Hi, our group wants a small robot for the drawing experiments we show in galleries. It follows a line on the floor, stops now and then, lowers a 3D-printing pen and leaves a little plastic landform, then drives off without touching it. Landforms are up to 60 mm wide and 80 mm tall. They should look grown, so strands landing within 2 mm of where they were meant to go is fine. The performers also want to take the pen off and draw by hand with its own controls.

The line is 19 mm black tape on pale floors that vary by up to 3 mm, with tile joints. It should cross a 5 m room in under a minute, get the pen down in under two, and stop for people in front of it. If the power goes, the pen must stay where it is, and one switch has to kill everything. Use 12 V, about 20 W on average, and make it last a three-hour opening. It takes 1 kg refill coils of 1.75 mm PLA: 194 mm outside, 85 mm bore, 43 mm wide. It travels upright in a case 500 x 250 x 450 mm inside, and one person carries it, so 6 kg at most. Visitors will touch it. A 4 N brush at the very top mustn't tip it, with the coil full or used up. Nothing may break under 10 N sideways at the top of whatever carries the pen, 13 N sideways at the coil's axle, or 25 N down on the pen's tail, even if it tips by then.

We build one a year, for ourselves, and it has to be cheap. We have the usual university workshop, with machine tools, sheet metal, welding, woodwork, printers, a laser and an electronics bench, and outside firms for moulding, casting, finishing and circuit boards.

# The design

**What the floor, the case and the visitors ask**

The nozzle must clear an 80 mm landform, reach the floor and follow its 3 mm dips. The robot is tall, because the coil alone is 194 mm across, so tipping governs the base. At one a year, no piece can carry the cost of a mould.

**1. The battery is the chassis.** Three hours at 20 W is 60 Wh. A 12 V, 7.2 Ah lead battery holds 86 Wh, or some 69 Wh at this rate. A lithium pack of the same energy weighs about 0.6 kg, against 2.68 kg. The robot would then weigh 1.8 kg with the coil used up, and would tip at 17 N x 67 / 400 = 2.9 N at best. So the lead stays as ballast, and its 151 x 94 x 65 mm case carries everything, with no separate frame.

**2. Four driven wheels, steered by skidding.** Two wheels and a castor would leave a triangular base. With the coil used up, a push square to its slanting edge tips it at about 2.4 N if the castor is at the pen end, and at about 3.8 N if it is at the spool end, both below the 4 N asked. Four 58 mm wheels stand 134 mm apart lengthwise and 151 mm across. A wheel can pass no more torque than its grip: at a friction of 0.7, 0.7 x 47.6 N / 4 x 29 mm = 0.24 N m. Each continuous-rotation servo is rated at 0.35 N m and has two ball bearings. At 55 rpm the robot makes 167 mm/s.

**3. The coil leads and the pen trails.** The wheels then run away from fresh plastic. The line sensor hangs under the front, 5.4 mm above the floor. Its three eyes are 9 mm apart, so 19 mm tape just covers their three centres and a small drift uncovers one. Two ultrasonic modules look ahead, at heights of 57 and 123 mm.

**4. A screw lowers the pen.** A belt or winch is faster, but when the power fails only gear friction or a brake keeps the hot nozzle up. An M8 thread climbs at 3.2 degrees, well below its friction angle of 8 degrees or more, so it holds without a brake. At 55 rpm and 1.25 mm pitch it moves 1.15 mm/s. Travel is 110 mm, and a level floor is met at 105.

The servo could push with 2π x 0.35 N m / 1.25 mm x 0.2 efficiency, about 350 N, where 5 N is needed. The frame would not bear a stall. End switches therefore trip 0.9 mm before each stop and cut the servo's pulses. They are wired normally closed, so a broken lead reads as tripped.

**5. Rod and post share the guiding.** Two acetal bushes, 93 mm apart, run on a 6 mm ground rod. The faces of an 11 x 14 mm PETG post keep the carriage from turning. Linear ball bearings would cost more than a 2 mm tolerance deserves. With 0.1 mm play in the bushes and 0.1 mm at each post face, the nozzle has about ±0.5 mm of free play.

**6. One swinging arm instead of a cross slide.** A micro servo sweeps the nozzle on a 47 mm radius from -15 to +100 degrees, an arc 77 mm wide. The wheels give the other direction. The mast leans 5.5 degrees, but the swing axis stands plumb. If it leaned too, the nozzle would rise and fall 2.9 mm along its arc, more than three 0.8 mm strands. Bringing the arm to full speed in 0.1 s takes about 0.16 kg x (55 mm)² x 87 rad/s² = 0.04 N m, against 0.07 rated.

**7. The floor sets the nozzle's height.** A 14 x 40 mm plate on a switch bridges tile joints and stands about 17 mm beyond the end of the arc. When the robot backs up, the plate clears only work in the far 61 mm of the arc's width. With the switch just tripped, the nozzle is set 0.3 mm above the floor by sliding the pen in a 3 mm slot.

**8. The pen stays a complete tool.** It has its own board, buttons, speed slider and supply jack. The robot presses the feed button with a servo lever: 3 N x 20 mm = 0.06 N m, against 0.07 rated. Wiring into the pen would save that servo, but would tie the pen to the robot. A 17 rpm gearmotor with a toothed wheel of 6.3 mm pitch diameter feeds up to 5.6 mm/s of filament, and pushes with 0.05 N m / 3.15 mm = 16 N. A brass nozzle at 210 °C sits in a PTFE cone, which keeps its heat from the nylon shell.

**9. Power, and plugs that must not be swapped.** Two 6 V, 5 A converters feed the servos. Their stall currents add up to 4.5 and 4.4 A. A 10 A fuse and one rocker switch sit ahead of everything. Pin 13 keys the headers of the stacked boards, and the pen board's supply and motor sockets are of different series. The seven servo plugs are alike, so each plug and its place on the board must be marked with the same number, which the model doesn't show. Leads run loose outside, with loops for lift and swing.

**Making one of each**

- Nylon powder (PA12): carriage head, links, saddle, hubs, uprights and pen shell. Slots and overhangs need no support; seats for bushes and pins are reamed.
- Filament printing (PETG): drive brackets, tray, spool flanges, mast plate, lift housing and post, each with a flat side to lie on. The post is printed lying, so that it bends along its layers.
- Laser-cut ABS sheet: spine, bar, doubler, brace and probe plate.
- Turning: polyurethane tyres, acetal bushes, aluminium coupling, brass nozzle and feed wheel (its teeth and the flat in its bore are cut afterwards), PTFE cone.
- Pine blocks with beech dowels carry the spool stand.
- Seven circuit boards are ordered out. Battery, servos, gearmotor, sensors, switches and rods are bought.

**Putting it together**

1. Glue the drive brackets with their servos under the battery; add the sensor brackets and wheels.
2. Fit the board stack and fuse, then the spool in its stand.
3. Build the pen, then carriage and arm, and screw the pen on.
4. Glue on the mast plate; screw on the housing with lift servo and post.
5. Put the carriage on the post, close it with the nut holder, drop in the guide rod, and screw the lift rod down through the nut into the coupling. Glue on the stop block.
6. Wire up, load filament and set the nozzle on a 0.3 mm shim.

The battery charges in place once its two leads are pulled off. A new coil means taking out the axle and five flange screws, which is slow but rare.

**Check against the brief**

- Landform 60 x 80 mm: met, 77 mm arc and 105 mm lift; as the robot drives off, its floor plate hangs 104 mm up. A tall one leans 5.5 degrees with the mast, 80 mm x tan 5.5° = 7.7 mm at the top, so the wheels must correct it.
- Strands within 2 mm: to be tested. Servo dead band adds to the free play, and the wheels have no encoders, so the driving direction is the weak one: how they are to measure such small steps has to be worked out.
- Pen used by hand: met; one screw, one plug, and the filament backed out. Away from the robot it runs from a 12 V, 2 A adapter with the same plug, which travels in the case and has yet to join the parts list. Shell temperature is to be tested.
- Tape following and stopping for people: to be tested. Nothing looks sideways or behind.
- 3 mm floor variation: met for a dip under the pen, as the bottom switch acts at about 4 mm; missed where the rear wheels stand on a 3 mm crown, which lifts the outstretched nozzle by 3 mm x 274 / 134 = 6.1 mm. Pen, feed servo and floor probe 3 mm lower on the carriage would reach about 7 mm down, and the 102 mm of lift left would still clear an 80 mm landform. But if the floor switch stuck, the screw would then drive the nozzle up to 7 mm into a level floor, against 4 mm now. Before release it has to be worked out how the pen reaches deeper and yields when it meets the floor early; the model has neither. On such a crown the floor plate also touches first, with the nozzle up to 1.8 mm up; whether the first strand sticks there is to be tested. With the front wheels on it, the outstretched nozzle digs in by 3 mm x 40 / 134 - 0.3 mm = 0.6 mm, also a miss; a better place for the plate has to be found.
- 5 m in a minute: met, 30 s. Pen down in two minutes: met, 92 s.
- Pen stays put without power: met in height; sideways only the swing servo's gear friction holds it; whether it withstands the leads' pull is to be tested. One switch: met, though it sits under the spool and is reached from the front.
- 12 V: met. 20 W on average: to be tested. Three hours: 69 Wh / 20 W = 3.4 h, if that average holds.
- Coil: met in bore and outside, on an 84 mm core between 200 mm flanges. In width it isn't shown: the flanges stand 43 mm apart, which leaves a 43 mm coil no play, so the core must grow by the coils' tolerance.
- Case: met; about 425 mm long with the arm swung out, 172 wide, 401 high.
- 6 kg: met, 4.85 kg estimated.
- 4 N brush: about 4.9 N with the coil used up (37.8 N x 52 / 400), 8 N with it full (47.6 N x 67 / 400). The centre of mass is estimated, so to be tested.
- 10 N on the post: not shown yet. At the upper screw hole its long leg alone would see 10 N x 279 mm / 146 mm³ = 19 MPa, and over twice that at the hole's edge, against some 45 MPa for PETG; the short leg's share has to be worked out. The lift housing, the mast plate and their screws and glue are to be tested.
- 13 N at the axle: met in the uprights, about 4 MPa if one takes it all, against some 45 MPa for nylon. The glued feet are to be tested.
- 25 N on the pen: with the arm swung out, the guide bushes see about 25 N x 110 mm / 93 mm = 30 N each. The arm's glued joints and the nut holder's two screws are to be tested, and the pen may slip in its slot and need setting again.
- Visitors will touch it: missed at the hot nozzle and the lift, as set out below.
- Cheap: not costed; parts and outside work have to be priced before release.

Visitors' fingers can reach the 210 °C nozzle. Before the first opening it needs a guard that keeps them off for as long as it is hot, clears the landform while the robot draws and drives off, and is light enough that a 4 N brush still doesn't tip the robot. A ring fixed to the pen would have to reach below the tip, and would plough the strands already laid. How the guard draws back or hangs outside the landform, what moves it and what it weighs have yet to be worked out, and the model doesn't have it. The lift can also squeeze a finger between carriage and post with 350 N or more. It needs a cover or a limit on its force, neither of which is drawn.

Small traps remain. Wheel screws could work loose as the wheels turn both ways, so they have lock washers. One 1.7 x 5 screw looks like the 1.7 x 6 ones.

design.py (build123d, millimetres) builds the pieces and their assembly, and ends with product, the parts list, where each made piece names the folder of its shop programs. Its other words: bodies: what moves as one, the first standing still; joins: how the copies of a body hold; joints: a tree, each at 0 in the pose drawn; stops: copies that meet at the end of a range; couples: gears, screws, belts and cables; followers: pushed along until they touch; rolls: how it runs on the floor; cables: drawn only; order: each copy with the way it comes from, and how far; show: about six seconds of the product at work; along: threaded on before the wire is fixed; yearly: how many are made in a year; spec: the ratings, loads, sizes and flows of such a product; drives: what moves each axis; tools: tool points with their payload. Part 1 of 4:

FILE: design.py
"""A line-following floor robot that sets down plastic landforms with a 3D printing pen."""
import math
from functools import cache

from build123d import *


# ---- Battery and running gear
BATTERY_L, BATTERY_W, BATTERY_H, BATTERY_Z = 151, 94, 65, 53
BATTERY_TOP, BATTERY_END, BATTERY_SIDE = BATTERY_Z + BATTERY_H, BATTERY_L / 2, BATTERY_W / 2
BLADE_X, BLADE_Z = 62, (14, 51)  # 4.8 mm blade terminals on the far side
FRONT_AXLE, REAR_AXLE, WHEEL_D, WHEEL_W, WHEEL_OUT = -62, 72, 58, 19, 85  # the far side mirrors the near one
AXLE_Z = WHEEL_D / 2
HUB_D, HUB_BOSS_D, HUB_BOSS_H, DISH_DEPTH, TYRE_STRETCH, TYRE_EDGE = 43, 18, 16, 6, 1, 3
BRACKET_T, BRACKET_POST = 3, 14.5

# ---- Standard hobby servo: 40.5 x 20, holes 48 x 10, 6 mm spline with an M3 screw
SERVO_X0, SERVO_X1, SERVO_W, SERVO_BELOW, SERVO_ABOVE, SERVO_TAB, SERVO_TAB_T = -10, 30.5, 20, 27, 9.5, 7, 2.5
SERVO_HOLES = [(x, y) for x in (-13.75, 34.25) for y in (-5, 5)]
HORN_TOP, HORN_T, HORN_R, HORN_HUB, HORN_TIP, HORN_SCREW_R, HORN_POCKET = 16.5, 2.5, 19, 9, 5, 8.3, 3
SPLINE_D, SPLINE_TOP, SPLINE_THREAD, SPLINE_GRIP = 6, 15, 6, 0.04
GROMMET_L, GROMMET_W, GROMMET_H, SERVO_LEAD_Z = 2.5, 5, 3.6, -23  # the lead leaves the end face by the shaft
DRIVE_Y = WHEEL_OUT - WHEEL_W - HORN_TOP + HORN_POCKET

# ---- Micro servo: 23 x 12, holes 27.8 apart, 4.8 mm spline with an M2 screw
MICRO_X0, MICRO_X1, MICRO_W, MICRO_BELOW, MICRO_TAB, MICRO_TAB_T = -6, 17, 12, 17, 4.7, 2
MICRO_HOLES, MICRO_SPLINE_D, MICRO_SPLINE_TOP = (-8.4, 19.4), 4.8, 12.3
MICRO_TOP, MICRO_ARM, MICRO_HUB, MICRO_TIP, MICRO_POCKET, MICRO_HORN_T = 13.5, 12, 7, 4, 2, 1.5
MICRO_LEAD_Z = -13  # the lead leaves the end face by the shaft

# ---- Holes for screws, and play of printed pieces
PILOT_29, CLEAR_29, PILOT_22, CLEAR_22, HEAD_22, CLEAR_M8 = 2.3, 3.2, 1.75, 2.4, 4.8, 8.5
PILOT_17, CLEAR_17, CLEAR_M2, LOCK_T = 1.35, 2, 2.2, 0.5
PLAY, GLUE, LEAD_IN = 0.2, 0.1, 0.4

# ---- Spool and its stand
SPOOL_X, SPOOL_Z, SPOOL_D, SPOOL_INNER, FLANGE_T = -54, 298, 200, 43, 2.6
RIBS, RIB_W, RIB_H, RING_D, FLANGE_BOSS_D, FLANGE_BOSS_H = 10, 1.6, 1.4, 80, 26, 1.4
SLOT_R, SLOT_ANGLES, SLOT_SIZE, SPOOL_TURN = 92, (13, 25), (12, 5), 171
CORE_D, CORE_WALL, CORE_HUB_D, CORE_SPOKES, CORE_SCREW_R = 84, 2, 22, 5, 35
COIL_D, COIL_BORE, FILAMENT_D = 194, CORE_D + 1, 1.75
BUSH_D, BUSH_BORE, BUSH_L, BUSH_RIM_D, BUSH_RIM_T, BUSH_GRIP = 14, 8.2, 12, 20, 5.4, 0.08
AXLE_L, WASHER_T, THIN_NUT_H, NUT_H = 102, 1.6, 4, 6.8
FELT_T, FELT_GAP = 2, 1.6  # felt drags on the spool; the thin nuts set its squeeze
BLOCK_X, BLOCK_W, BLOCK_H, UPPER_L, MIDDLE_L, BLOCK_Z = -79, 18, 21, 59, 50, 113
WEDGE_H = (20, 12)
STAND_Y, FOOT_Z = BATTERY_SIDE + BLOCK_W / 2, BLOCK_Z + 2 * BLOCK_H
DOWEL_D, DOWEL_L, DOWEL_PITCH, DOWEL_SUNK, DOWEL_HOLE = 6, 60, 30, 7.5, 6.1
DOWEL_X = [SPOOL_X + side * DOWEL_PITCH / 2 for side in (-1, 1)]
# Upright: height, half width, half thickness, fullness, inward lean
UPRIGHT = [(0, 26, 6, 4, 0), (22, 29, 7, 3.5, 1), (31, 24, 7, 3, 2), (41, 16, 6, 3, 4), (52, 11, 5.5, 3, 7), (68, 10, 5, 3, 11),
           (105, 11, 4.5, 3, 17), (135, 13, 4, 3.5, 19), (166, 14, 4, 3.5, 19), (177, 11, 3.5, 3, 19), (184, 4, 2, 2.5, 19)]
EYE_D, EYE_W, EYE_LEAN = 17, 9, UPRIGHT[-1][4]

# ---- Boards on the battery
STACK_X, STACK_Z, BOARD_L, BOARD_W, BOARD_T, BOARD_R, BOARD_HOLE, SPACER_H = 18, 126, 68, 53, 1.6, 2, 3.2, 11
BOARD_HOLES = [(x, y) for x in (-30, 30) for y in (-22.5, 22.5)]
BOARD_Z = [STACK_Z + level * (BOARD_T + SPACER_H) for level in range(3)]
HEADER_Y, HEADER_PINS, PITCH = 23.5, 20, 2.54
KEY_PIN = 13  # cut off in every header and plugged in every socket, so that no board goes on turned round
SERVO_PLUGS, PLUG_H = [(-27.5, 4.4 * k) for k in range(-3, 4)], 16
POWER_TERMINALS, POWER_TERMINAL_SIZE = [(29, 8), (29, -6)], (7.6, 10.2, 10)
SENSOR_PLUGS = [(-1, -12.6), (-1, 0), (-1, 12.6), (1, -11), (1, 0), (1, 11)]  # which end of the sensor board, and y
TRAY_T, TRAY_BOSS_D, INSERT_D = 2, 8, 4
TERMINAL_L, TERMINAL_POLE, TERMINAL_BASE, TERMINAL_H, TERMINAL_SCREWS = 19, 10.5, 9, 15, 8.5
WRAP_L, WRAP_W, WRAP_T, WRAP_SLOPE = 64, 10, 4.4, 22
WRAP_AT = (-76, -BATTERY_SIDE - BLOCK_W - WRAP_T / 2, 87)

# ---- Sensors: HC-SR04 board 45 x 20, holes 41 x 16
SONAR_L, SONAR_W, CAN_D, CAN_H, CAN_PITCH = 45, 20, 16, 13, 26
SONAR_HOLES = [(x, y) for x in (-20.5, 20.5) for y in (-8, 8)]
LOW_SONAR, HIGH_SONAR = (-92, -33, 57), (-102, 24, 123)
LINE_AT, LINE_SIZE, LINE_HOLES, NOSE_PLATE = (-86, 0, 13), (12, 44), (-16, 16), (-85.5, -81)
SWITCH_AT, SWITCH_CUT = (-87, 24, 126), (13, 19.3)  # 19 x 13 panel rocker switch
FUSE_AT, FUSE_SIZE = (-48, 14, BATTERY_TOP), (30, 13, 20)

# ---- Mast: x and z are raked toward the pen, the origin lies on the lift rod
MAST_X, MAST_Z, MAST_RAKE = 106.5, 127, 5.5
PLATE_T, PLATE_Y, PLATE_H, PLATE_LIP = 9, (-47, 33), 68, 5
HOUSING_TOP, HOUSING_BOTTOM, HOUSING_END, HOUSING_W, HOUSING_SCREWS = -12.5, -44.5, 39.5, 26, (-22, -36)
PLATE_SCREWS, EAR_T, EAR_Y = [(-18, 93), (-18, 108), (28, 108)], 6, (-23, 33)
HOUSING_SEAM, HOUSING_MARK, POST_SEAM = -16.5, (9, -19), 99
GUIDE_ROD, GUIDE_ROD_D, GUIDE_ROD_L, GUIDE_ROD_HOLE, GUIDE_LUG_D = (37, 21), 6, 262, 6.03, 13.5  # a steel rod behind the post
SLEEVE_D, SLEEVE_L, SLEEVE_BORE, SLEEVE_RIM_D, SLEEVE_RIM_T, SLEEVE_GRIP = 9, 7, 6.1, 12, 1, 0.06  # its two bushes
SHELF_T, SHELF_X, SHELF_Y, SOCKET_H, ROD_SCREW_Z = 3.5, (20, 48), 45, 16, -36  # the housing's far side takes the guide rod and the bottom switch
COUPLING_D, COUPLING_H, COUPLING_RIM_D, COUPLING_RIM_T, SET_SCREW_Z = 14, 16, 22, 3, 11  # to give the set screw its thread
ROD_D, ROD_L, ROD_PITCH = 8, 263, 1.25
ROD_TOP = HOUSING_TOP + HORN_TOP + 2.4 + ROD_L  # the rod is screwed down onto the head of the horn's screw
POST_X0, POST_X1, POST_T, POST_TOP, POST_ARM_T, POST_NOSE, POST_BEND = 24.5, 35.5, 14, 257, 9, -9, 10
FORK_TOP, FORK_T, LEG_T, SHORT_LEG = 50, 11, 9, (22.5, 33)
KNUCKLE_D, KNUCKLE_Z = 10, 245
TIE_X, TIE_Y, TIE_Z, TIE_LOOP, TIE_W = {-1: 24, 1: 20.2}, 12.5, 40, 8, 3.6
EXTENSION, LABEL = (-17, 16), (0, 15)
TRAVEL = 110  # the nozzle meets a level floor at 105; the rest is for a floor that dips

# ---- Carriage
HEAD_Z0, HEAD_Z1, CHEEK_T, FAR_CHEEK_T, CHEEK_X, PAD_X1 = 171, 184, 3, 5, 16, 40.5
PAD_Z = FORK_TOP + TRAVEL
HOLDER_D, NUT_POCKET, NUT_FLOOR, HOLDER_SCREWS = 24, 13.3, 3, [(20.3, 174.3), (20.3, 180.7)]
HOLDER_SLOT, GIB_PLAY = 0.6, 0.1  # the slots set the carriage's play on each face of the post
ARM_X, SPINE_Y, SPINE_T, SPINE_GRIP = 58.5, 26, 6, 7
SPINE = [(-8, 184), (-8, 76), (-2, 50), (-1, -4), (10, -4), (10, 92), (7, 135), (7, 184)]
HEAD_SCREWS, SEAT_SCREWS, FOOT_SCREWS = [(-0.5, 160), (-0.5, 177.5)], [(-4, 77), (-4, 88)], [(4.5, 1), (4.5, 14)]
STOP_Z0, STOP_Z1, STOP_END, STRIKER_D = 203, 218, 59, 6
# End switch board and its push switch
LIMIT_L, LIMIT_W, LIMIT_HOLES, LIMIT_SWITCH_Y, LIMIT_BOSS = 26, 16, [(-9.5, 4), (9.5, 4)], -4.5, 2.5
LIMIT_CASE, LIMIT_PITCH, PLUNGER_D, PLUNGER_OUT, PLUNGER_TRIP, PLUNGER_STROKE = (12.8, 5.8, 6.5), 5.08, 3, 5, 0.5, 2.4
LIMIT_H = BOARD_T + LIMIT_CASE[2] + PLUNGER_OUT
END_PRESS = 1.4  # at either stop: 0.9 past the switch's trip, 1.0 short of its bottom
TOP_LIMIT = (49, -10)
BOTTOM_LIMIT = (34, 36.5, HOUSING_BOTTOM + SHELF_T + LIMIT_BOSS)
LUG_Z, LUG_H = BOTTOM_LIMIT[2] + LIMIT_H - END_PRESS + TRAVEL, 8  # the lower guide, which also strikes the bottom switch

# ---- Arm: bar, feed servo and pen lean with the mast. The swing axis stands plumb, so that the nozzle sweeps level; seat, links, pivots and probe are measured from it
SWING_X, SWING_Y, SWING_RANGE, SWING_SERVO_Z, HORN_TURN = 69, 12, (-15, 100), 72, -45
SEAT_H, SEAT_BLOCK_H, SEAT_WALL, SEAT_END, SEAT_PINCH = 16, 20, 2.5, -23.4, (-4, 80)
PIN_D, PIN_L, PIN_HOLE = 3, 14, 2.97
PIVOT_D, PIVOT_L, PIVOT_BORE, PIVOT_RIM_D, PIVOT_RIM_T, PIVOT_GRIP = 6, 6, 3.1, 10, 0.8, 0.06
TOP_LINK_Z, LOW_LINK_Z, LOW_ARM_T, LINK_W, LINK_HUB_D, KNEE = (155, 169), (9, 15), 6, 10, 13, (5, -19)
TOP_LINK_STEP = -24  # from here to its pivot the top link is half as deep, and passes over the post's fork
TOP_PIVOT_Z, LOW_PIVOT_Z = TOP_LINK_Z[1] + PLAY + PIVOT_RIM_T, LOW_LINK_Z[0] - PIVOT_RIM_T
BAR_Y, BAR_W, BAR_T, BAR_FOOT, BAR_HEAD = -41, 12, 3, (1, -6), (-7, 185)
DOUBLER_T, DOUBLER_TOP, BRACE_HEAD, BRACE_FOOT = 2, 83, (-12.5, 194), (36.5, 73)
TENON_W, TENON_H, TENON_Z = 4, 5, (11, 70, 162)
SADDLE_Z, SADDLE_WALL, SADDLE_SCREW = (55, 60.5), (64, 101), (26.5, 72)
LUG_TENON, LUG_TENON_UP = (4, 6), 16  # clocks the pen's collar on the saddle
PEN_SLOT, NOZZLE_GAP = 3, 0.3  # the collar slides in the saddle: with the floor switch just tripped, the nozzle is set on a shim of this gap
LEVER_AT, LEVER_L, LEVER_W, LEVER_T, LEVER_NOSE, LEVER_HOLES, LEVER_RANGE = (15.5, -37, 88), 30, 10, 4.5, 20, (13, 17, 21, 25), (-90, 2.5)
PROBE_R, PROBE_ANGLE = 46.5, -100  # the floor probe stands on the carriage, beyond the end of the nozzle's arc
PROBE_SIZE, PROBE_T, PROBE_TURN, PROBE_SHIFT, PAD_D, PAD_SOCKET = (14, 40), 1.5, 20, 4, 16, 2.4  # level with the nozzle
PEG_D, PEG_H = 4, 1.2  # centres the plate on the pad

# ---- Pen: the origin is the nozzle's tip
PEN_AT, PEN_WALL, PEN_GAP = (39, -26, -13), 1.6, 0.3
# Shell: height, half width, half depth, fullness, shift
PEN = [(27, 11.7, 11.7, 2, 0), (46, 13, 12.3, 2.1, 0), (76, 13.5, 12.5, 2.2, 0), (124, 14.8, 13, 2.4, 0), (153, 18.6, 14.5, 2.6, 0),
       (182, 20.8, 15.5, 2.8, 0), (207, 21, 15.6, 2.8, 0)]
NOSE_Z, TAIL_Z, CAP_T = PEN[0][0], PEN[-1][0], 2
CAP_SEAM = [(-26, 178), (-20, 190), (-12, 196), (0, 198), (26, 199)]
LID_EDGE, LID_BACK, LID_SEAT, LID_SCREW = [(26, 74), (12, 58), (6, 45), (0, 42), (-6, 47), (-9, 70), (-10.5, 120), (-14, 155), (-13, 173), (-6, 185), (6, 190), (26, 191)], -1.5, -7.5, (0, -9.6, 49)
STAY_SCREW, STAY_SEAT = (-3, 13.2, 165), 11.2  # holds the lid's upper end from the far side
VENTS, VENT_Z, VENT_SIZE = (-4.5, -1.5, 1.5, 4.5), 37, (1.4, 5)
CONE_Z, CONE_TIP_D, CONE_FLOOR, CONE_BORE, SPIGOT_D, SPIGOT_H, CONE_SCREW_Z = 3.5, 11, 10, 9.5, 19, 6, 30
CONE_SCREW_ANGLES = (25, 155)
NOZZLE_D, NOZZLE_TIP_D, BARREL_D, BARREL_TOP, ORIFICE, MELT_D, MELT_Z = 4, 1.6, 6, 26, 0.8, 2, 2.5
M4_PITCH, M4_CORE, RELIEF_D, RELIEF_W = 0.7, 3.3, 3.1, 1.5  # the nozzle is screwed into the cone, and the tube into the nozzle
HEATER_D, HEATER_L, TUBE_D, TUBE_SOCKET, TUBE_SEAT, TUBE_NOSE, BARREL_THREAD = 8.5, 8, 4, 6, 15, 2.5, 9.5
CLIP_AT, CLIP_W, CLIP_WALL, CLIP_SCREW, CLIP_T = (-2, -3, 98), 4.5, 1.3, (10.2, -1.5), 2  # keeps the tube from bowing
FEED_X, FEED_Y, FEED_Z, FEED_GAP = -12.3, -3, 178, 1.5
FEED_MODULE, FEED_TEETH, FEED_W, FEED_BORE, FEED_FLAT = 0.3, 21, 4, 3.04, 1.02
MOTOR_PILOT, MOTOR_CLAMP, MOTOR_THREAD = 4.03, 1.4, 2.1
FEED_D, ROLLER_D, ROLLER_W = FEED_MODULE * (FEED_TEETH + 2), 7, 3
MOTOR_X, MOTOR_Y, ROLLER_Y, MOTOR_HOLES = -7, FEED_Y + (FEED_GAP + FEED_D) / 2, FEED_Y - (FEED_GAP + ROLLER_D) / 2, (-4.5, 4.5)  # N20 face
CARRIER_T, CARRIER_TOP, CARRIER_SCREW, GUIDE_D, GUIDE_BORE, GUIDE_GAP, GUIDE_END, INLET_D = 3, 197, (0, -8), 6.4, 2.2, 5.5, 163, 4.4
JACK_X, JACK_D, PLUG_D, PLUG_L = 7, 8, 11, 23  # 5.5 x 2.1 panel socket
PEN_BOARD, PEN_BOARD_AT, PEN_BOARD_HOLES = (16, 88, 1), (0, 5.5, 114), [(0, -31), (0, 26)]
PEN_SUPPLY_PLUG, PEN_MOTOR_PLUG, PEN_HEATER_PLUG = (-0.6, 40), (-2.5, 33.5), (0, -40.5)  # on the board
PH_SOCKET, ZH_SOCKET = (2, 5.7), (1.5, 4.3)  # pitch and height: JST PH for the supply, the smaller JST ZH for the motor, so that their leads can't be swapped
BUTTON_Y, BUTTON_Z, BUTTON_SIZE, BUTTON_X, BUTTON_STROKE = 2.5, (121, 132), (8, 4.6), -17, 0.4
TACT_X, TACT_SIZE, STEM_D, STEM_END = -8, (3.5, 4, 7), 2, -11.5
SLIDER_Z, SLIDER_SIZE, SLIDER_TRAVEL, KNOB_X, KNOB_SIZE = 147, (4, 4, 18), 8, 21, (6, 4.2)
PEN_LAMPS, TRIMMER_Z = (100, 106), 132
CAP_SCREW_Z, CAP_SCREWS = 192, [(0, 15.3), (-9, 14.7)]
CATCH_X, CATCH_Y, CATCH_T, CATCH_Z, CATCH_BARB, CATCH_RAMP = (-6, 0), -13.3, 1.3, 193, 1, 3  # holds the cap's near side down
COLLAR_Z, COLLAR_TOP, COLLAR_SLANT, COLLAR_T = 78, 122, 34, 2
COLLAR_GAP, COLLAR_SHIFT, COLLAR_SCREW = 0.3, -0.25, (0, 14.6, 92)  # a screw draws the pen against the collar's far wall
FERRITE_D, FERRITE_L, FERRITE_AT, LEAD_D = 17, 30, (51.5, -54, 106), 3

X, Y, Z = Vector(1, 0, 0), Vector(0, 1, 0), Vector(0, 0, 1)
CUT, ON_BASE = Mode.SUBTRACT, (Align.CENTER, Align.CENTER, Align.MIN)


# ---------------------------------------------------------------- modelling aids
def block(x0, x1, y0, y1, z0, z1, mode=Mode.ADD):
    with Locations(((x0 + x1) / 2, (y0 + y1) / 2, (z0 + z1) / 2)):
        Box(abs(x1 - x0), abs(y1 - y0), abs(z1 - z0), mode=mode)


def boss(at, way, d, length, mode=Mode.ADD):
    with Locations(Plane(origin=at, z_dir=way)):
        Cylinder(d / 2, length, align=ON_BASE, mode=mode)


def bore(at, way, d, depth, lead=0.0):
    """A hole from at along way, with a lead-in chamfer if asked."""
    boss(at, way, d, depth, CUT)
    if lead:
        with Locations(Plane(origin=at, z_dir=way)):
            Cone(d / 2 + lead, d / 2, lead, align=ON_BASE, mode=CUT)


def outline(points, plane=Plane.XY, radius=0.0):
    with BuildSketch(plane) as sketch:
        with BuildLine():
            Polyline(*points, close=True)
        make_face()
        if radius:
            fillet(sketch.vertices(), radius)
    return sketch.sketch


def turned(profile):
    """Revolves (radius, height) points about Z."""
    revolve(outline(profile, Plane.XZ), Axis.Z)


def strap(start, end, width, plane):
    with BuildSketch(plane) as sketch:
        with Locations((Vector(start) + Vector(end)) / 2):
            SlotCenterToCenter(math.dist(start, end), width, rotation=math.degrees(math.atan2(end[1] - start[1], end[0] - start[0])))
    return sketch.sketch


def horn_outline(hub, tip, reach, plane, arms=2, grow=0.0, turn=0.0):
    """A servo horn: a hub, and one or two arms that taper to round tips."""
    with BuildSketch(plane) as sketch:
        Circle(hub / 2 + grow)
        with PolarLocations(0, arms, start_angle=turn):
            Polygon((0, grow + hub / 2 - 0.3), (0, 0.3 - hub / 2 - grow), (reach, -tip / 2 - grow), (reach, tip / 2 + grow), align=None)
            with Locations((reach, 0)):
                Circle(tip / 2 + grow)
    return sketch.sketch


def between(rows, z):
    """The row at height z, on curves that pass through the rows without overshoot."""
    rates = [[(v - u) / (b[0] - a[0]) for u, v in zip(a, b)] for a, b in zip(rows, rows[1:])]
    slopes = [rates[0], *([2 * p * q / (p + q) if p * q > 0 else 0 for p, q in zip(a, b)] for a, b in zip(rates, rates[1:])), rates[-1]]
    k = max(0, min(sum(row[0] <= z for row in rows) - 1, len(rows) - 2))
    step = rows[k + 1][0] - rows[k][0]
    t = (z - rows[k][0]) / step
    return [(1 + 2 * t) * (1 - t) ** 2 * a + t * (1 - t) ** 2 * step * p + t * t * (3 - 2 * t) * b + t * t * (t - 1) * step * q
            for a, b, p, q in zip(rows[k], rows[k + 1], slopes[k], slopes[k + 1])]


def flowing(rows, z0, z1, count, grow=0.0):
    """A smooth solid lofted through oval sections from z0 to z1."""
    sections = []
    for k in range(count):
        z, a, b, n, y = between(rows, z0 + (z1 - z0) * k / (count - 1))
        turns = [math.pi * (i + 7.5) / 10 for i in range(20)]
        reach = [(abs(math.cos(t)) ** n + abs(math.sin(t)) ** n) ** (-1 / n) for t in turns]
        points = [Vector((a + grow) * r * math.cos(t), y + (b + grow) * r * math.sin(t), z) for t, r in zip(turns, reach)]
        sections.append(Wire([Edge.make_spline(points, periodic=True, parameters=list(range(21)))]))
    return Solid.make_loft(sections)


def bar_x(z):
    """Where the middle of the arm's upright bar lies at height z."""
    return BAR_FOOT[0] + (BAR_HEAD[0] - BAR_FOOT[0]) * (z - BAR_FOOT[1]) / (BAR_HEAD[1] - BAR_FOOT[1])


def tenon(z):
    block(bar_x(z) - TENON_W / 2, bar_x(z) + TENON_W / 2, BAR_Y - BAR_T + PLAY, BAR_Y, z - TENON_H / 2, z + TENON_H / 2)


def side_plane(y):
    """The robot's side, x and z; it extrudes toward -y."""
    return Plane.XZ.offset(-y)


# ---------------------------------------------------------------- standard parts
@cache
def make_screw(d, length, head, height, point=0.0):
    """Pan head screw with a cross recess; a tapping screw has a point."""
    tip = (0.1 * d, point) if point else (0.38 * d, 0.12 * d)
    with BuildPart() as screw:
        turned([(0, -length), (tip[0], -length), (d / 2, tip[1] - length), (d / 2, 0), (head / 2, 0), (head / 2, 0.5 * height),
                (0.43 * head, 0.8 * height), (0.3 * head, height), (0, height)])
        with Locations((0, 0, height)):
            for turn in (0, 90):
                Box(0.52 * head, 0.13 * head, 1.1 * height, rotation=(0, 0, turn), mode=CUT)
    return screw.part


def make_machine_screw(d, length):
    return make_screw(d, length, *{1.6: (3.2, 1.3), 2: (4, 1.6), 3: (5.6, 2.4)}[d])


def make_tapping_screw(d, length):
    return make_screw(d, length, *{1.7: (3.2, 1.41), 2.2: (4.2, 1.83), 2.9: (5.5, 2.41)}[d], 0.8 * d)


@cache
def make_ring(inner, outer, height):
    with BuildPart() as ring:
        Cylinder(outer / 2, height, align=ON_BASE)
        bore((0, 0, 0), Z, inner, height)
    return ring.part


@cache
def make_pin(d, length, edge):
    with BuildPart() as pin:
        Cylinder(d / 2, length, align=ON_BASE)
        chamfer(pin.edges().filter_by(GeomType.CIRCLE), edge)
    return pin.part


@cache
def make_rod(d, length):
    with BuildPart() as rod:
        turned([(0, -length), (0.425 * d, -length), (d / 2, 0.075 * d - length), (d / 2, 0), (0, 0)])
    return rod.part


@cache
def make_nut(height):
    """M8, 13 across flats."""
    with BuildPart() as nut:
        with BuildSketch():
            RegularPolygon(6.5, 6, major_radius=False)
        extrude(amount=height)
        revolve(outline([(4, 0), (6.45, 0), (7.7, 1), (7.7, height - 1), (6.45, height), (4, height)], Plane.XZ), Axis.Z, mode=Mode.INTERSECT)
    return nut.part


def make_set_screw():
    with BuildPart() as screw:
        add(make_rod(3, 3))
        with BuildSketch():
            RegularPolygon(0.75, 6, major_radius=False)
        extrude(amount=-1.2, mode=CUT)
    return screw.part


def make_insert():
    with BuildPart() as insert:
        turned([(1.5, -4), (INSERT_D / 2, -4), (INSERT_D / 2, 0), (1.5, 0)])
    return insert.part


# ---------------------------------------------------------------- bought units
def make_battery():
    with BuildPart() as battery:
        with BuildSketch():
            RectangleRounded(BATTERY_L, BATTERY_W, 2)
        extrude(amount=BATTERY_H)
        with BuildSketch(Plane.XY.offset(BATTERY_H - 9)):  # seam round the case
            Rectangle(BATTERY_L + 2, BATTERY_W + 2)
            RectangleRounded(BATTERY_L - 1, BATTERY_W - 1, 1.5, mode=CUT)
        extrude(amount=0.8, mode=CUT)
        block(-0.6, 0.6, -BATTERY_SIDE, 0.5 - BATTERY_SIDE, 0, BATTERY_H - 9, CUT)
        for z in BLADE_Z:
            block(BLADE_X - 2.4, BLADE_X + 2.4, BATTERY_SIDE, BATTERY_SIDE + 7, z - 0.4, z + 0.4)
    return battery.part


@cache
def make_servo_case():
    """The origin is on the shaft, under the mounting tabs."""
    # The tab holes are drawn as their grommets and eyelets leave them
    with BuildPart() as case:
        with BuildSketch(Plane.XY.offset(-SERVO_BELOW)):
            with Locations(((SERVO_X0 + SERVO_X1) / 2, 0)):
                RectangleRounded(SERVO_X1 - SERVO_X0, SERVO_W, 1.5)
        extrude(amount=SERVO_BELOW + SERVO_ABOVE)
        with BuildSketch():
            with Locations(((SERVO_X0 + SERVO_X1) / 2, 0)):
                RectangleRounded(SERVO_X1 - SERVO_X0 + 2 * SERVO_TAB, SERVO_W - 1, 1.5)
            with Locations(*SERVO_HOLES):
                Circle(CLEAR_29 / 2, mode=CUT)
        extrude(amount=SERVO_TAB_T)
        boss((0, 0, SERVO_ABOVE), Z, 13, 1.5)
        bore((0, 0, 5), Z, SPLINE_D + 0.1, 6)
        block(SERVO_X0 - GROMMET_L, SERVO_X0, -GROMMET_W / 2, GROMMET_W / 2, SERVO_LEAD_Z - GROMMET_H / 2, SERVO_LEAD_Z + GROMMET_H / 2)
        for z in (-21, -3):  # seams of the three-part case
            for side in (-1, 1):
                block(SERVO_X0, SERVO_X1, side * (SERVO_W / 2 - 0.3), side * SERVO_W / 2, z, z + 0.5, CUT)
    return case.part


def make_spline(d, start, end, thread):
    """A servo's output shaft; the fine teeth of its spline aren't drawn."""
    with BuildPart() as shaft:
        boss((0, 0, start), Z, d, end - start)
        chamfer(shaft.edges().sort_by(Axis.Z)[-1], 0.3)
        bore((0, 0, end), -Z, thread, SPLINE_THREAD)
    return shaft.part


@cache
def make_servo_shaft():
    return make_spline(SPLINE_D, 5.05, SPLINE_TOP, 3)


@cache
def make_servo_horn():
    """Two arms; the socket is tight on the spline."""
    with BuildPart() as horn:
        boss((0, 0, 11.5), Z, HORN_HUB, HORN_TOP - 11.5)
        extrude(horn_outline(HORN_HUB, HORN_TIP, HORN_R - HORN_TIP / 2, Plane.XY.offset(HORN_TOP - HORN_T)), HORN_T, dir=Z)
        bore((0, 0, SPLINE_TOP), -Z, SPLINE_D - SPLINE_GRIP, 4)
        bore((0, 0, HORN_TOP), -Z, CLEAR_29, HORN_T)
        for r in (HORN_SCREW_R, 12.5, 16.5):
            for side in (-1, 1):
                bore((side * r, 0, HORN_TOP), -Z, CLEAR_M2, HORN_T)
    return horn.part


@cache
def make_micro_case():
    with BuildPart() as case:
        block(MICRO_X0, MICRO_X1, -MICRO_W / 2, MICRO_W / 2, -MICRO_BELOW, 5)
        fillet(case.edges().filter_by(Axis.Z), 1)
        with BuildSketch():
            with Locations(((MICRO_X0 + MICRO_X1) / 2, 0)):
                RectangleRounded(MICRO_X1 - MICRO_X0 + 2 * MICRO_TAB, MICRO_W - 0.4, 1.5)
            with Locations(*[(x, 0) for x in MICRO_HOLES]):
                Circle(CLEAR_22 / 2, mode=CUT)
        extrude(amount=MICRO_TAB_T)
        boss((0, 0, 5), Z, 11.4, 4)
        boss((6.5, 0, 5), Z, 5.5, 4)
        bore((0, 0, 4), Z, MICRO_SPLINE_D + 0.1, 5)
        for x in (MICRO_X0 + 2.2, MICRO_X1 - 2.2):  # case screws
            for y in (-3.8, 3.8):
                bore((x, y, -MICRO_BELOW), Z, 2.6, 0.8)
    return case.part


@cache
def make_micro_shaft():
    return make_spline(MICRO_SPLINE_D, 4.05, MICRO_SPLINE_TOP, 2)


@cache
def make_micro_horn():
    """One arm; the socket is tight on the spline."""
    with BuildPart() as horn:
        boss((0, 0, 9.3), Z, MICRO_HUB, MICRO_TOP - 9.3)
        extrude(horn_outline(MICRO_HUB, MICRO_TIP, MICRO_ARM, Plane.XY.offset(MICRO_TOP - MICRO_HORN_T), 1), MICRO_HORN_T, dir=Z)
        bore((0, 0, MICRO_SPLINE_TOP), -Z, MICRO_SPLINE_D - SPLINE_GRIP, 4)
        bore((0, 0, MICRO_TOP), -Z, 2.2, 2)
        bore((MICRO_ARM, 0, MICRO_TOP), -Z, CLEAR_17, MICRO_HORN_T)
    return horn.part


def make_sonar():
    with BuildPart() as sonar:
        with BuildSketch():
            RectangleRounded(SONAR_L, SONAR_W, 1)
            with Locations(*SONAR_HOLES):
                Circle(CLEAR_17 / 2, mode=CUT)
        extrude(amount=BOARD_T)
        block(-4.5, 4.5, 5.5, 9, BOARD_T, BOARD_T + 3.5)  # crystal
        block(-5, 5, -9.5, -7, -3, 0)  # four-pin plug
    return sonar.part


def make_sonar_can():
    with BuildPart() as can:
        Cylinder(CAN_D / 2, CAN_H, align=ON_BASE)
        chamfer(can.edges().sort_by(Axis.Z)[-1], 0.5)
        bore((0, 0, CAN_H), -Z, CAN_D - 3.5, 1.5)
    return can.part


def make_line_sensor():
    # Three reflectance sensors that look down
    with BuildPart() as sensor:
        with BuildSketch():
            RectangleRounded(*LINE_SIZE, 1)
            with Locations(*[(0, y) for y in LINE_HOLES]):
                Circle(CLEAR_17 / 2, mode=CUT)
        extrude(amount=BOARD_T)
        for y in (-9, 0, 9):
            block(-5, 5, y - 2.9, y + 2.9, BOARD_T, BOARD_T + 6)
    return sensor.part


def make_terminal_strip():
    """Two poles, each with two screws in their towers."""
    with BuildPart() as strip:
        block(-TERMINAL_L / 2 + 3, TERMINAL_L / 2 - 3, -2, 2, 0, TERMINAL_BASE - 3)
        for y in (-TERMINAL_POLE / 2, TERMINAL_POLE / 2):
            block(-TERMINAL_L / 2, TERMINAL_L / 2, y - 4.2, y + 4.2, 0, TERMINAL_BASE)
            for side in (-1, 1):
                boss((side * TERMINAL_SCREWS / 2, y, TERMINAL_BASE), Z, 7.2, TERMINAL_H - TERMINAL_BASE)
                bore((side * TERMINAL_SCREWS / 2, y, TERMINAL_H), -Z, 4.4, 4)
                block(side * TERMINAL_SCREWS / 2 - 2, side * TERMINAL_SCREWS / 2 + 2, y - 0.4, y + 0.4, TERMINAL_H - 5, TERMINAL_H - 4, CUT)
                bore((side * TERMINAL_L / 2, y, TERMINAL_BASE / 2), -side * X, 4.2, 5)
    return strip.part


def make_receptacle():
    """Insulated flag receptacle on a 4.8 x 0.8 blade; the wire leaves toward -x."""
    with BuildPart() as receptacle:
        block(-4, 4, 0.3, 11, -2, 2)
        boss((-4, 8.5, 0), -X, 4, 7)
        block(-2.4, 2.4, 0, 7.5, -0.4, 0.4, CUT)
    return receptacle.part


def make_fuse_holder():
    length, width, height = FUSE_SIZE
    with BuildPart() as holder:
        block(-length / 2, length / 2, -width / 2, width / 2, 0, height / 2)
        block(3 - length / 2, length / 2 - 3, 1 - width / 2, width / 2 - 1, height / 2, height)
        fillet(holder.edges().group_by(Axis.Z)[-1], 2)
    return holder.part


def make_rocker_switch():
    with BuildPart() as switch:
        block(-10.5, 10.5, -7.5, 7.5, 0, 2)
        block(-9.5, 9.5, -6.35, 6.35, -11, 0)
        extrude(outline([(-8.3, 2), (8.3, 2), (8.3, 5), (0, 3.1), (-8.3, 3)], side_plane(5)), 10, dir=-Y)
        for x in (-3.5, 3.5):
            block(x - 0.4, x + 0.4, -2.4, 2.4, -17.1, -11)
    return switch.part


HEADER_X = [(pin - (HEADER_PINS + 1) / 2) * PITCH for pin in range(1, HEADER_PINS + 1) if pin != KEY_PIN]


def make_header():
    with BuildPart() as header:
        Box(HEADER_PINS * PITCH, PITCH, SPACER_H, align=ON_BASE)
        with Locations(*[(x, 0, SPACER_H) for x in HEADER_X]):
            Box(1, 1, 6, mode=CUT)
    return header.part


def make_pin_header():
    """A low strip on the top board; its long pins go down through the board into the socket below."""
    with BuildPart() as header:
        Box(HEADER_PINS * PITCH, PITCH, PITCH, align=ON_BASE)
        with Locations(*[(x, 0, PITCH) for x in HEADER_X]):
            Box(0.64, 0.64, 1, align=ON_BASE)
    return header.part


@cache
def make_limit_case():
    with BuildPart() as case:
        Box(*LIMIT_CASE, align=ON_BASE)
        bore((0, 0, LIMIT_CASE[2]), -Z, PLUNGER_D + 0.1, 3.5 + PLUNGER_STROKE)
        with Locations((0, 0, LIMIT_CASE[2] - 3.5 - PLUNGER_STROKE)):
            Box(PLUNGER_D + 1.1, PLUNGER_D + 1.1, 0.8 + PLUNGER_STROKE, align=ON_BASE, mode=CUT)
    return case.part


def make_limit_plunger():
    """Drawn at rest; a square collar keeps it from turning and from leaving the switch, in which its return spring lies."""
    with BuildPart() as plunger:
        boss((0, 0, LIMIT_CASE[2] - 3.5), Z, PLUNGER_D, 3.5 + PLUNGER_OUT)
        with Locations((0, 0, LIMIT_CASE[2] - 3.5)):
            Box(PLUNGER_D + 1, PLUNGER_D + 1, 0.8, align=ON_BASE)
        chamfer(plunger.edges().sort_by(Axis.Z)[-1], 0.3)
    return plunger.part


def make_coil():
    turns = int(SPOOL_INNER / FILAMENT_D)
    pitch, r = SPOOL_INNER / turns, COIL_D / 2 - FILAMENT_D / 2
    with BuildPart() as coil:
        with BuildSketch(Plane.XZ):
            with BuildLine():
                Polyline((r, SPOOL_INNER / 2), (COIL_BORE / 2, SPOOL_INNER / 2), (COIL_BORE / 2, -SPOOL_INNER / 2), (r, -SPOOL_INNER / 2))
                for k in range(turns):
                    z = k * pitch - SPOOL_INNER / 2
                    ThreePointArc((r, z), (r + 0.6, z + pitch / 2), (r, z + pitch))
            make_face()
        revolve(axis=Axis.Z)
    return coil.part


def make_gearmotor():
    """N20: the shaft points along +z from the front plate."""
    with BuildPart() as motor:
        with BuildSketch(Plane.XY.offset(-24)):
            Circle(6)
            Rectangle(12, 10, mode=Mode.INTERSECT)
        extrude(amount=15)
        block(-6, 6, -5, 5, -9, 0)
        for z in (-8, -5.5):  # open spur stages between brass plates
            for side in (-1, 1):
                block(-4, 4, side * 3.5, side * 5, z, z + 1.8, CUT)
        boss((0, 0, 0), Z, 4, 0.7)
        boss((0, 0, -24), -Z, 5, 1)  # rear bush, and two solder tags bent flat
        for side in (-1, 1):
            block(side * 3.5, side * 5, -1, 1, -24.8, -24)
        bore((0, 0, -3), Z, 3.06, 3.7)
        for x in MOTOR_HOLES:
            bore((x, 0, 0), -Z, 1.6, MOTOR_THREAD)
    return motor.part


def make_gearmotor_shaft():
    with BuildPart() as shaft:
        boss((0, 0, -2.95), Z, 3, 12.95)
        block(-2, 2, 1, 2, 1.95, 10, CUT)
    return shaft.part


def make_jack():
    with BuildPart() as jack:
        turned([(0, -13), (3.25, -13), (3.25, -8), (JACK_D / 2, -8), (JACK_D / 2, 0), (5, 0), (5, 2), (2.85, 2), (2.85, -7.5), (0, -7.5)])
    return jack.part


def make_plug():
    with BuildPart() as plug:
        turned([(0, -9), (2.75, -9), (2.75, 0), (PLUG_D / 2, 0), (PLUG_D / 2, 0.55 * PLUG_L), (4, 0.8 * PLUG_L), (3.2, PLUG_L), (0, PLUG_L)])
    return plug.part


def make_ferrite():
    with BuildPart() as ferrite:
        Cylinder(FERRITE_D / 2, FERRITE_L, align=ON_BASE)
        fillet(ferrite.edges().filter_by(GeomType.CIRCLE), 2.5)
        for z, way in ((0, Z), (FERRITE_L, -Z)):  # a collar sunk in each end
            bore((0, 0, z), way, 10, 1)
            boss((0, 0, z), way, 7, 1)
        bore((0, 0, 0), Z, LEAD_D + PLAY, FERRITE_L)
    return ferrite.part


def make_tube():
    """PTFE, 4 x 2, from the feed's guide to the nozzle. Its lower end is threaded M4 with a die, and its plain nose seals on the nozzle's seat."""
    (x, y, z), low, high = CLIP_AT, TUBE_SEAT + TUBE_NOSE, GUIDE_END + TUBE_SOCKET
    with BuildPart() as tube:
        with BuildLine():
            Line((0, 0, low), (0, 0, 54))
            Spline((0, 0, 54), (x, y, z - 3), tangents=(Z, Z))
            Line((x, y, z - 3), (x, y, z + 3))
            Spline((x, y, z + 3), (FEED_X, FEED_Y, GUIDE_END - 2), tangents=(Z, Z))
            Line((FEED_X, FEED_Y, GUIDE_END - 2), (FEED_X, FEED_Y, high))
        with BuildSketch(Plane.XY.offset(low)):
            Circle(TUBE_D / 2)
            Circle(MELT_D / 2, mode=CUT)
        sweep()
        with BuildSketch(Plane.XY.offset(TUBE_SEAT)):
            Circle(M4_CORE / 2 - 0.05)
            Circle(MELT_D / 2, mode=CUT)
        extrude(amount=TUBE_NOSE)
    return tube.part


@cache
def make_tact_case():
    """Side-push switch; the origin is on its stem, at the face that the stem leaves."""
    with BuildPart() as case:
        block(0, TACT_SIZE[0], -TACT_SIZE[1] / 2, TACT_SIZE[1] / 2, -TACT_SIZE[2] / 2, TACT_SIZE[2] / 2)
        bore((0, 0, 0), X, STEM_D + 0.1, 2.5 + BUTTON_STROKE)
    return case.part


@cache
def make_tact_stem():
    with BuildPart() as stem:
        boss((2.5, 0, 0), -X, STEM_D, 2.5 + TACT_X - STEM_END)
    return stem.part


def make_slider_case():
    with BuildPart() as case:
        block(-SLIDER_SIZE[0], 0, -SLIDER_SIZE[1] / 2, SLIDER_SIZE[1] / 2, -SLIDER_SIZE[2] / 2, SLIDER_SIZE[2] / 2)
        block(-3, 0, -0.85, 0.85, -SLIDER_TRAVEL / 2 - 2, SLIDER_TRAVEL / 2 + 2, CUT)
    return case.part


def make_slider_lever():
    with BuildPart() as lever:
        block(-2.95, 4, -0.8, 0.8, -2, 2)
    return lever.part


def make_cable_tie():
    """A band round the post's short leg, with a loop for the leads on each side."""
    y, z = TIE_Y, TIE_Z
    with BuildPart() as tie:
        block(SHORT_LEG[0] - 1.2, SHORT_LEG[1] + 1.2, -POST_T / 2 - 1.2, POST_T / 2 + 1.2, z - 1.5 - TIE_W, z - 1.5)
        for side, x in TIE_X.items():
            boss((x - TIE_W / 2, side * y, z), X, TIE_LOOP + 2.4, TIE_W)
            bore((x - TIE_W / 2, side * y, z), X, TIE_LOOP, TIE_W)
        block(SHORT_LEG[0], SHORT_LEG[1], -POST_T / 2, POST_T / 2, 0, FORK_TOP, CUT)
    return tie.part


def make_sleeve(length, thickness, width, wall):
    """Tape folded flat round a lead."""
    with BuildPart() as sleeve:
        with BuildSketch(Plane.YZ):
            SlotOverall(width, thickness, rotation=90)
            SlotOverall(width - 2 * wall, thickness - 2 * wall, rotation=90, mode=CUT)
        extrude(amount=length)
    return sleeve.part


def make_extension_plug():
    with BuildPart() as plug:
        block(0, EXTENSION[1] / 2, -1.3, 1.3, -1.5 * PITCH, 1.5 * PITCH)
        block(EXTENSION[1] / 2, EXTENSION[1], -2, 2, -5, 5)
    return plug.part


def make_servo_plug():
    with BuildPart() as plug:
        Box(3 * PITCH, PITCH, PLUG_H, align=ON_BASE)
        block(-2 * PITCH, 2 * PITCH, -PITCH, 0.3 - PITCH / 2, 2.3, 2.7, CUT)
    return plug.part


def make_power_terminal():
    """Two poles at 5.08; the wires enter from +x."""
    length, width, height = POWER_TERMINAL_SIZE
    with BuildPart() as terminal:
        extrude(outline([(-length / 2, 0), (length / 2, 0), (length / 2, 0.7 * height), (length / 4, height), (-length / 4, height), (-length / 2, 0.7 * height)], side_plane(width / 2)), width, dir=-Y)
        for y in (-PITCH, PITCH):
            bore((0, y, height), -Z, 3.2, 2)
            block(0, length / 2, y - 1.7, y + 1.7, 1.8, 5.2, CUT)
    return terminal.part


def make_bead(length, width, height):
    """A squeezed-out bead of hot-melt glue."""
    with BuildPart() as bead:
        with BuildSketch():
            Ellipse(length / 2, width / 2)
        with BuildSketch(Plane.XY.offset(0.6 * height)):
            Ellipse(0.45 * length, 0.42 * width)
        with BuildSketch(Plane.XY.offset(height)):
            Ellipse(0.3 * length, 0.18 * width)
        loft()
    return bead.part


# ---------------------------------------------------------------- running gear
def make_drive_bracket():
    """Carries one axle's two servos under the battery. The origin is on the axle; +x points to the robot's middle."""
    top, x0, x1 = BATTERY_Z - AXLE_Z, SERVO_X0 - SERVO_TAB - 1, SERVO_X1 + SERVO_TAB + 1
    inner, foot = DRIVE_Y - BRACKET_POST, -SERVO_W / 2
    with BuildPart() as bracket:
        with BuildSketch(Plane.XY.offset(top - BRACKET_T)):
            with Locations(((x0 + x1) / 2, 0)):
                Rectangle(x1 - x0, 2 * DRIVE_Y)
        extrude(amount=BRACKET_T)
        arch = [(-DRIVE_Y, top), (-DRIVE_Y, foot), (-inner, foot), (-inner, 8), (7 - inner, 15), (inner - 7, 15), (inner, 8), (inner, foot), (DRIVE_Y, foot), (DRIVE_Y, top)]
        for start, end in ((x0, SERVO_X0 - PLAY), (SERVO_X1 + PLAY, x1)):
            extrude(outline(arch, Plane.YZ.offset(start)), end - start, dir=X)
        for side in (-1, 1):
            for x, z in SERVO_HOLES:
                bore((x, side * DRIVE_Y, z), -side * Y, PILOT_29, 9)
    return bracket.part


def make_wheel_hub():
    rim, dish = HUB_D / 2, WHEEL_W - DISH_DEPTH
    with BuildPart() as hub:
        turned([(1.7, 0), (rim - LEAD_IN, 0), (rim, LEAD_IN), (rim, WHEEL_W - 1), (rim - 1, WHEEL_W), (rim - 2.4, WHEEL_W), (rim - 4, dish + 1.5), (rim - 6, dish),
                (HUB_BOSS_D / 2 + 1.5, dish), (HUB_BOSS_D / 2, dish + 1.5), (HUB_BOSS_D / 2 - 1, HUB_BOSS_H), (1.7, HUB_BOSS_H)])
        extrude(horn_outline(HORN_HUB, HORN_TIP, HORN_R - HORN_TIP / 2, Plane.XY, grow=GLUE), HORN_POCKET, dir=Z, mode=CUT)  # takes the horn
    return hub.part


def make_tyre():
    inner = (HUB_D - TYRE_STRETCH) / 2
    with BuildPart() as tyre:
        turned([(inner, 0), (WHEEL_D / 2, 0), (WHEEL_D / 2, WHEEL_W), (inner, WHEEL_W)])
        fillet([edge for edge in tyre.edges().filter_by(GeomType.CIRCLE) if edge.radius > inner + 1], TYRE_EDGE)
    return tyre.part


# ---------------------------------------------------------------- spool and stand
def make_wood_block(length):
    """The origin is at the front end of the underside."""
    with BuildPart() as wood:
        with BuildSketch(Plane.YZ):
            Rectangle(BLOCK_W, BLOCK_H, align=(Align.CENTER, Align.MIN))
        extrude(amount=length)
        with Locations(*[(x - BLOCK_X, 0, BLOCK_H) for x in DOWEL_X]):
            Hole(DOWEL_HOLE / 2)
    return wood.part


def make_upper_block():
    return make_wood_block(UPPER_L)


def make_middle_block():
    return make_wood_block(MIDDLE_L)


WEDGE = [(0, 0), (0, -WEDGE_H[0]), (MIDDLE_L, -WEDGE_H[1]), (MIDDLE_L, 0)]


def make_wedge_block():
    with BuildPart() as wedge:
        extrude(outline(WEDGE, side_plane(BLOCK_W / 2)), BLOCK_W, dir=-Y)
        for x in DOWEL_X:
            bore((x - BLOCK_X, 0, 0), -Z, DOWEL_HOLE, DOWEL_SUNK + 0.5)
    return wedge.part

def make_upright():
    """A flared foot and a slim stem that leans in to the spool."""
    eye = (0, EYE_LEAN - EYE_W / 2, SPOOL_Z - FOOT_Z)
    with BuildPart() as upright:
        add(flowing(UPRIGHT, 0, UPRIGHT[-1][0], 32))
        boss(eye, Y, EYE_D, EYE_W)
        bore(eye, Y, CLEAR_M8, EYE_W, LEAD_IN)
        for x in DOWEL_X:
            bore((x - SPOOL_X, 0, 0), Z, DOWEL_HOLE + GLUE, DOWEL_L - DOWEL_SUNK - 2 * BLOCK_H + 1, LEAD_IN)
    return upright.part


def make_spool_flange():
    """Centred on the rim of its bush."""
    with BuildPart() as flange:
        with BuildSketch():
            Circle(SPOOL_D / 2)
            for angle in SLOT_ANGLES:
                with PolarLocations(SLOT_R, 1, start_angle=-angle):
                    SlotOverall(*SLOT_SIZE, rotation=90, mode=CUT)
        extrude(amount=FLANGE_T)
        with BuildSketch(Plane.XY.offset(FLANGE_T)):
            Circle(SPOOL_D / 2)
            Circle(SPOOL_D / 2 - RIB_W, mode=CUT)
            with PolarLocations((SPOOL_D + RING_D) / 4, RIBS):
                Rectangle((SPOOL_D - RING_D) / 2 - 1, RIB_W)
            Circle(RING_D / 2 + RIB_W)
            Circle(RING_D / 2 - RIB_W / 2, mode=CUT)
        extrude(amount=RIB_H)
        boss((0, 0, FLANGE_T), Z, FLANGE_BOSS_D, FLANGE_BOSS_H)
        bore((0, 0, FLANGE_T + FLANGE_BOSS_H), -Z, BUSH_RIM_D + 2 * PLAY, FLANGE_T + FLANGE_BOSS_H, LEAD_IN)
    return flange.part


CORE_SCREWS = [(Rot(0, 0, 360 * k / CORE_SPOKES) * Pos(CORE_SCREW_R, 0)).position for k in range(CORE_SPOKES)]


def make_far_flange():
    # Screwed to the core, and taken off for a new coil
    with BuildPart() as flange:
        add(make_spool_flange())
        for at in CORE_SCREWS:
            bore(at, Z, CLEAR_29, FLANGE_T)
    return flange.part


def make_spool_core():
    with BuildPart() as core:
        with BuildSketch(Plane.XY.offset(-SPOOL_INNER / 2)):
            Circle(CORE_D / 2)
            Circle(CORE_D / 2 - CORE_WALL, mode=CUT)
            with PolarLocations(CORE_D / 4, CORE_SPOKES):
                Rectangle(CORE_D / 2 - CORE_WALL, CORE_WALL)
            Circle(CORE_HUB_D / 2)
            with Locations(*CORE_SCREWS):
                Circle(3.5)
        extrude(amount=SPOOL_INNER)
        for at in CORE_SCREWS:
            bore(at + Z * SPOOL_INNER / 2, -Z, PILOT_29, 9)
        for side in (-1, 1):
            bore((0, 0, side * SPOOL_INNER / 2), -side * Z, BUSH_D, SPOOL_INNER / 2, LEAD_IN)
    return core.part


def bush_profile(d, bore_d, length, rim_d, rim_t):
    """A flanged bush: the flange stands on z = 0, the shank points to -z."""
    return [(bore_d / 2, -length), (d / 2 - LEAD_IN, -length), (d / 2, LEAD_IN - length), (d / 2, 0), (rim_d / 2, 0), (rim_d / 2, rim_t), (bore_d / 2, rim_t)]


SPOOL_BUSH = bush_profile(BUSH_D + BUSH_GRIP, BUSH_BORE, BUSH_L, BUSH_RIM_D, BUSH_RIM_T)
PIVOT_BUSH = bush_profile(PIVOT_D + PIVOT_GRIP, PIVOT_BORE, PIVOT_L, PIVOT_RIM_D, PIVOT_RIM_T)
GUIDE_BUSH = bush_profile(SLEEVE_D + SLEEVE_GRIP, SLEEVE_BORE, SLEEVE_L, SLEEVE_RIM_D, SLEEVE_RIM_T)


def make_spool_bush():
    with BuildPart() as bush:
        turned(SPOOL_BUSH)
    return bush.part


def make_pivot_bush():
    with BuildPart() as bush:
        turned(PIVOT_BUSH)
    return bush.part


def make_guide_bush():
    with BuildPart() as bush:
        turned(GUIDE_BUSH)
    return bush.part


# ---------------------------------------------------------------- boards and their carriers
def make_board(length, width, thickness, holes, hole_d, radius):
    with BuildPart() as board:
        with BuildSketch():
            RectangleRounded(length, width, radius)
            with Locations(*holes):
                Circle(hole_d / 2, mode=CUT)
        extrude(amount=thickness)
    return board.part


def make_controller_board():
    return make_board(BOARD_L, BOARD_W, BOARD_T, BOARD_HOLES, BOARD_HOLE, BOARD_R)


def make_sensor_board():
    return make_board(BOARD_L, BOARD_W, BOARD_T, BOARD_HOLES, BOARD_HOLE, BOARD_R)


def make_power_board():
    return make_board(BOARD_L, BOARD_W, BOARD_T, BOARD_HOLES, BOARD_HOLE, BOARD_R)


def make_switch_board():
    return make_board(LIMIT_L, LIMIT_W, BOARD_T, LIMIT_HOLES, CLEAR_22, 1)


def make_pen_board():
    return make_board(*PEN_BOARD, PEN_BOARD_HOLES, CLEAR_22, 1)


def make_board_tray():
    """Lies on the battery, with four posts for the boards."""
    height = STACK_Z - BATTERY_TOP
    with BuildPart() as tray:
        with BuildSketch():
            RectangleRounded(BOARD_L + 4, BOARD_W + 4, 3)
        extrude(amount=TRAY_T)
        for x, y in BOARD_HOLES:
            boss((x, y, 0), Z, TRAY_BOSS_D, height)
            bore((x, y, height), -Z, INSERT_D, 6)
    return tray.part


def sonar_posts(at, back):
    """Four posts from x = back to the sonar's board."""
    for y, z in SONAR_HOLES:
        boss((back, at[1] + y, at[2] + z), -X, 5, back - at[0])
        bore((at[0], at[1] + y, at[2] + z), X, PILOT_17, 6)


def make_nose_bracket():
    """Holds the low sonar, and reaches down to the line sensor."""
    x, y, z = LOW_SONAR
    front, back = NOSE_PLATE
    half, foot = LINE_SIZE[1] / 2 - 2, LINE_AT[2]
    with BuildPart() as bracket:
        extrude(outline([(y - 23.5, z + 12), (y - 23.5, z - 12), (-half, z - 12), (-half, foot), (half, foot), (half, z + 12)], Plane.YZ.offset(front)), back - front, dir=X)
        block(back, -BATTERY_END, 4 - BATTERY_SIDE, half, BATTERY_Z + 0.5, z + 12)
        block(LINE_AT[0] - 4, front, -half, half, foot, foot + 7)
        sonar_posts(LOW_SONAR, front)
        for y in LINE_HOLES:
            bore((LINE_AT[0], y, foot), Z, PILOT_17, 6)
    return bracket.part


def make_switch_bracket():
    """Holds the high sonar and the main switch; open underneath."""
    x, y, z = HIGH_SONAR
    front, half, top, bottom = x + 4, SONAR_L / 2 + 0.4, SWITCH_AT[2], z - 17
    with BuildPart() as bracket:
        block(front, -BATTERY_END, y - half, y + half, bottom, top)
        block(front, front + 3, y - half, y + half, top, z + SONAR_W / 2 + 1)
        block(front + 3, -BATTERY_END - 2, y - half + 2, y + half - 2, bottom, top - 2, CUT)
        with BuildSketch(Plane.XY.offset(top)):
            with Locations(SWITCH_AT[:2]):
                Rectangle(*SWITCH_CUT)
        extrude(amount=-2, mode=CUT)
        sonar_posts(HIGH_SONAR, front)
    return bracket.part


# ---------------------------------------------------------------- mast
MAST = Location((MAST_X, 0, MAST_Z), (0, MAST_RAKE, 0))
PLATE_FACE, RAKE = BATTERY_END + PLATE_T, math.radians(MAST_RAKE)
AHEAD, AXIS = Vector(math.cos(RAKE), 0, math.sin(RAKE)), Vector(-math.sin(RAKE), 0, math.cos(RAKE))  # level and plumb, in the mast's frame


def in_mast(point):
    return (MAST.inverse() * Pos(point)).position


def plate_x(z):
    """The mast plate's face, in the mast's own frame, at height z."""
    return (PLATE_FACE - MAST_X - z * math.sin(RAKE)) / math.cos(RAKE)


def limit_posts(at, way, along):
    """Two posts for a switch board whose back lies at at and whose face looks along way."""
    for x, y in LIMIT_HOLES:
        top = Plane(origin=at, x_dir=along, z_dir=way).from_local_coords((x, y, 0))
        boss(top, -way, 4.8, LIMIT_BOSS)
        bore(top, -way, PILOT_22, 6.5)


def make_mast_plate():
    """Glued on the battery's end, flush with its near side; a lip on the battery's top sets its height. The origin is at the bottom of the glued face."""
    with BuildPart() as plate:
        with BuildSketch(Plane.YZ.offset(-PLATE_LIP)):
            with Locations((sum(PLATE_Y) / 2, PLATE_H / 2)):
                RectangleRounded(PLATE_Y[1] - PLATE_Y[0], PLATE_H, 2)
        extrude(amount=PLATE_LIP + PLATE_T)
        block(-PLATE_LIP, 0, *PLATE_Y, 0, BATTERY_H, CUT)
        for y, z in PLATE_SCREWS:
            bore((PLATE_T, y, z - BATTERY_Z), -X, PILOT_29, PLATE_T)
    return plate.part
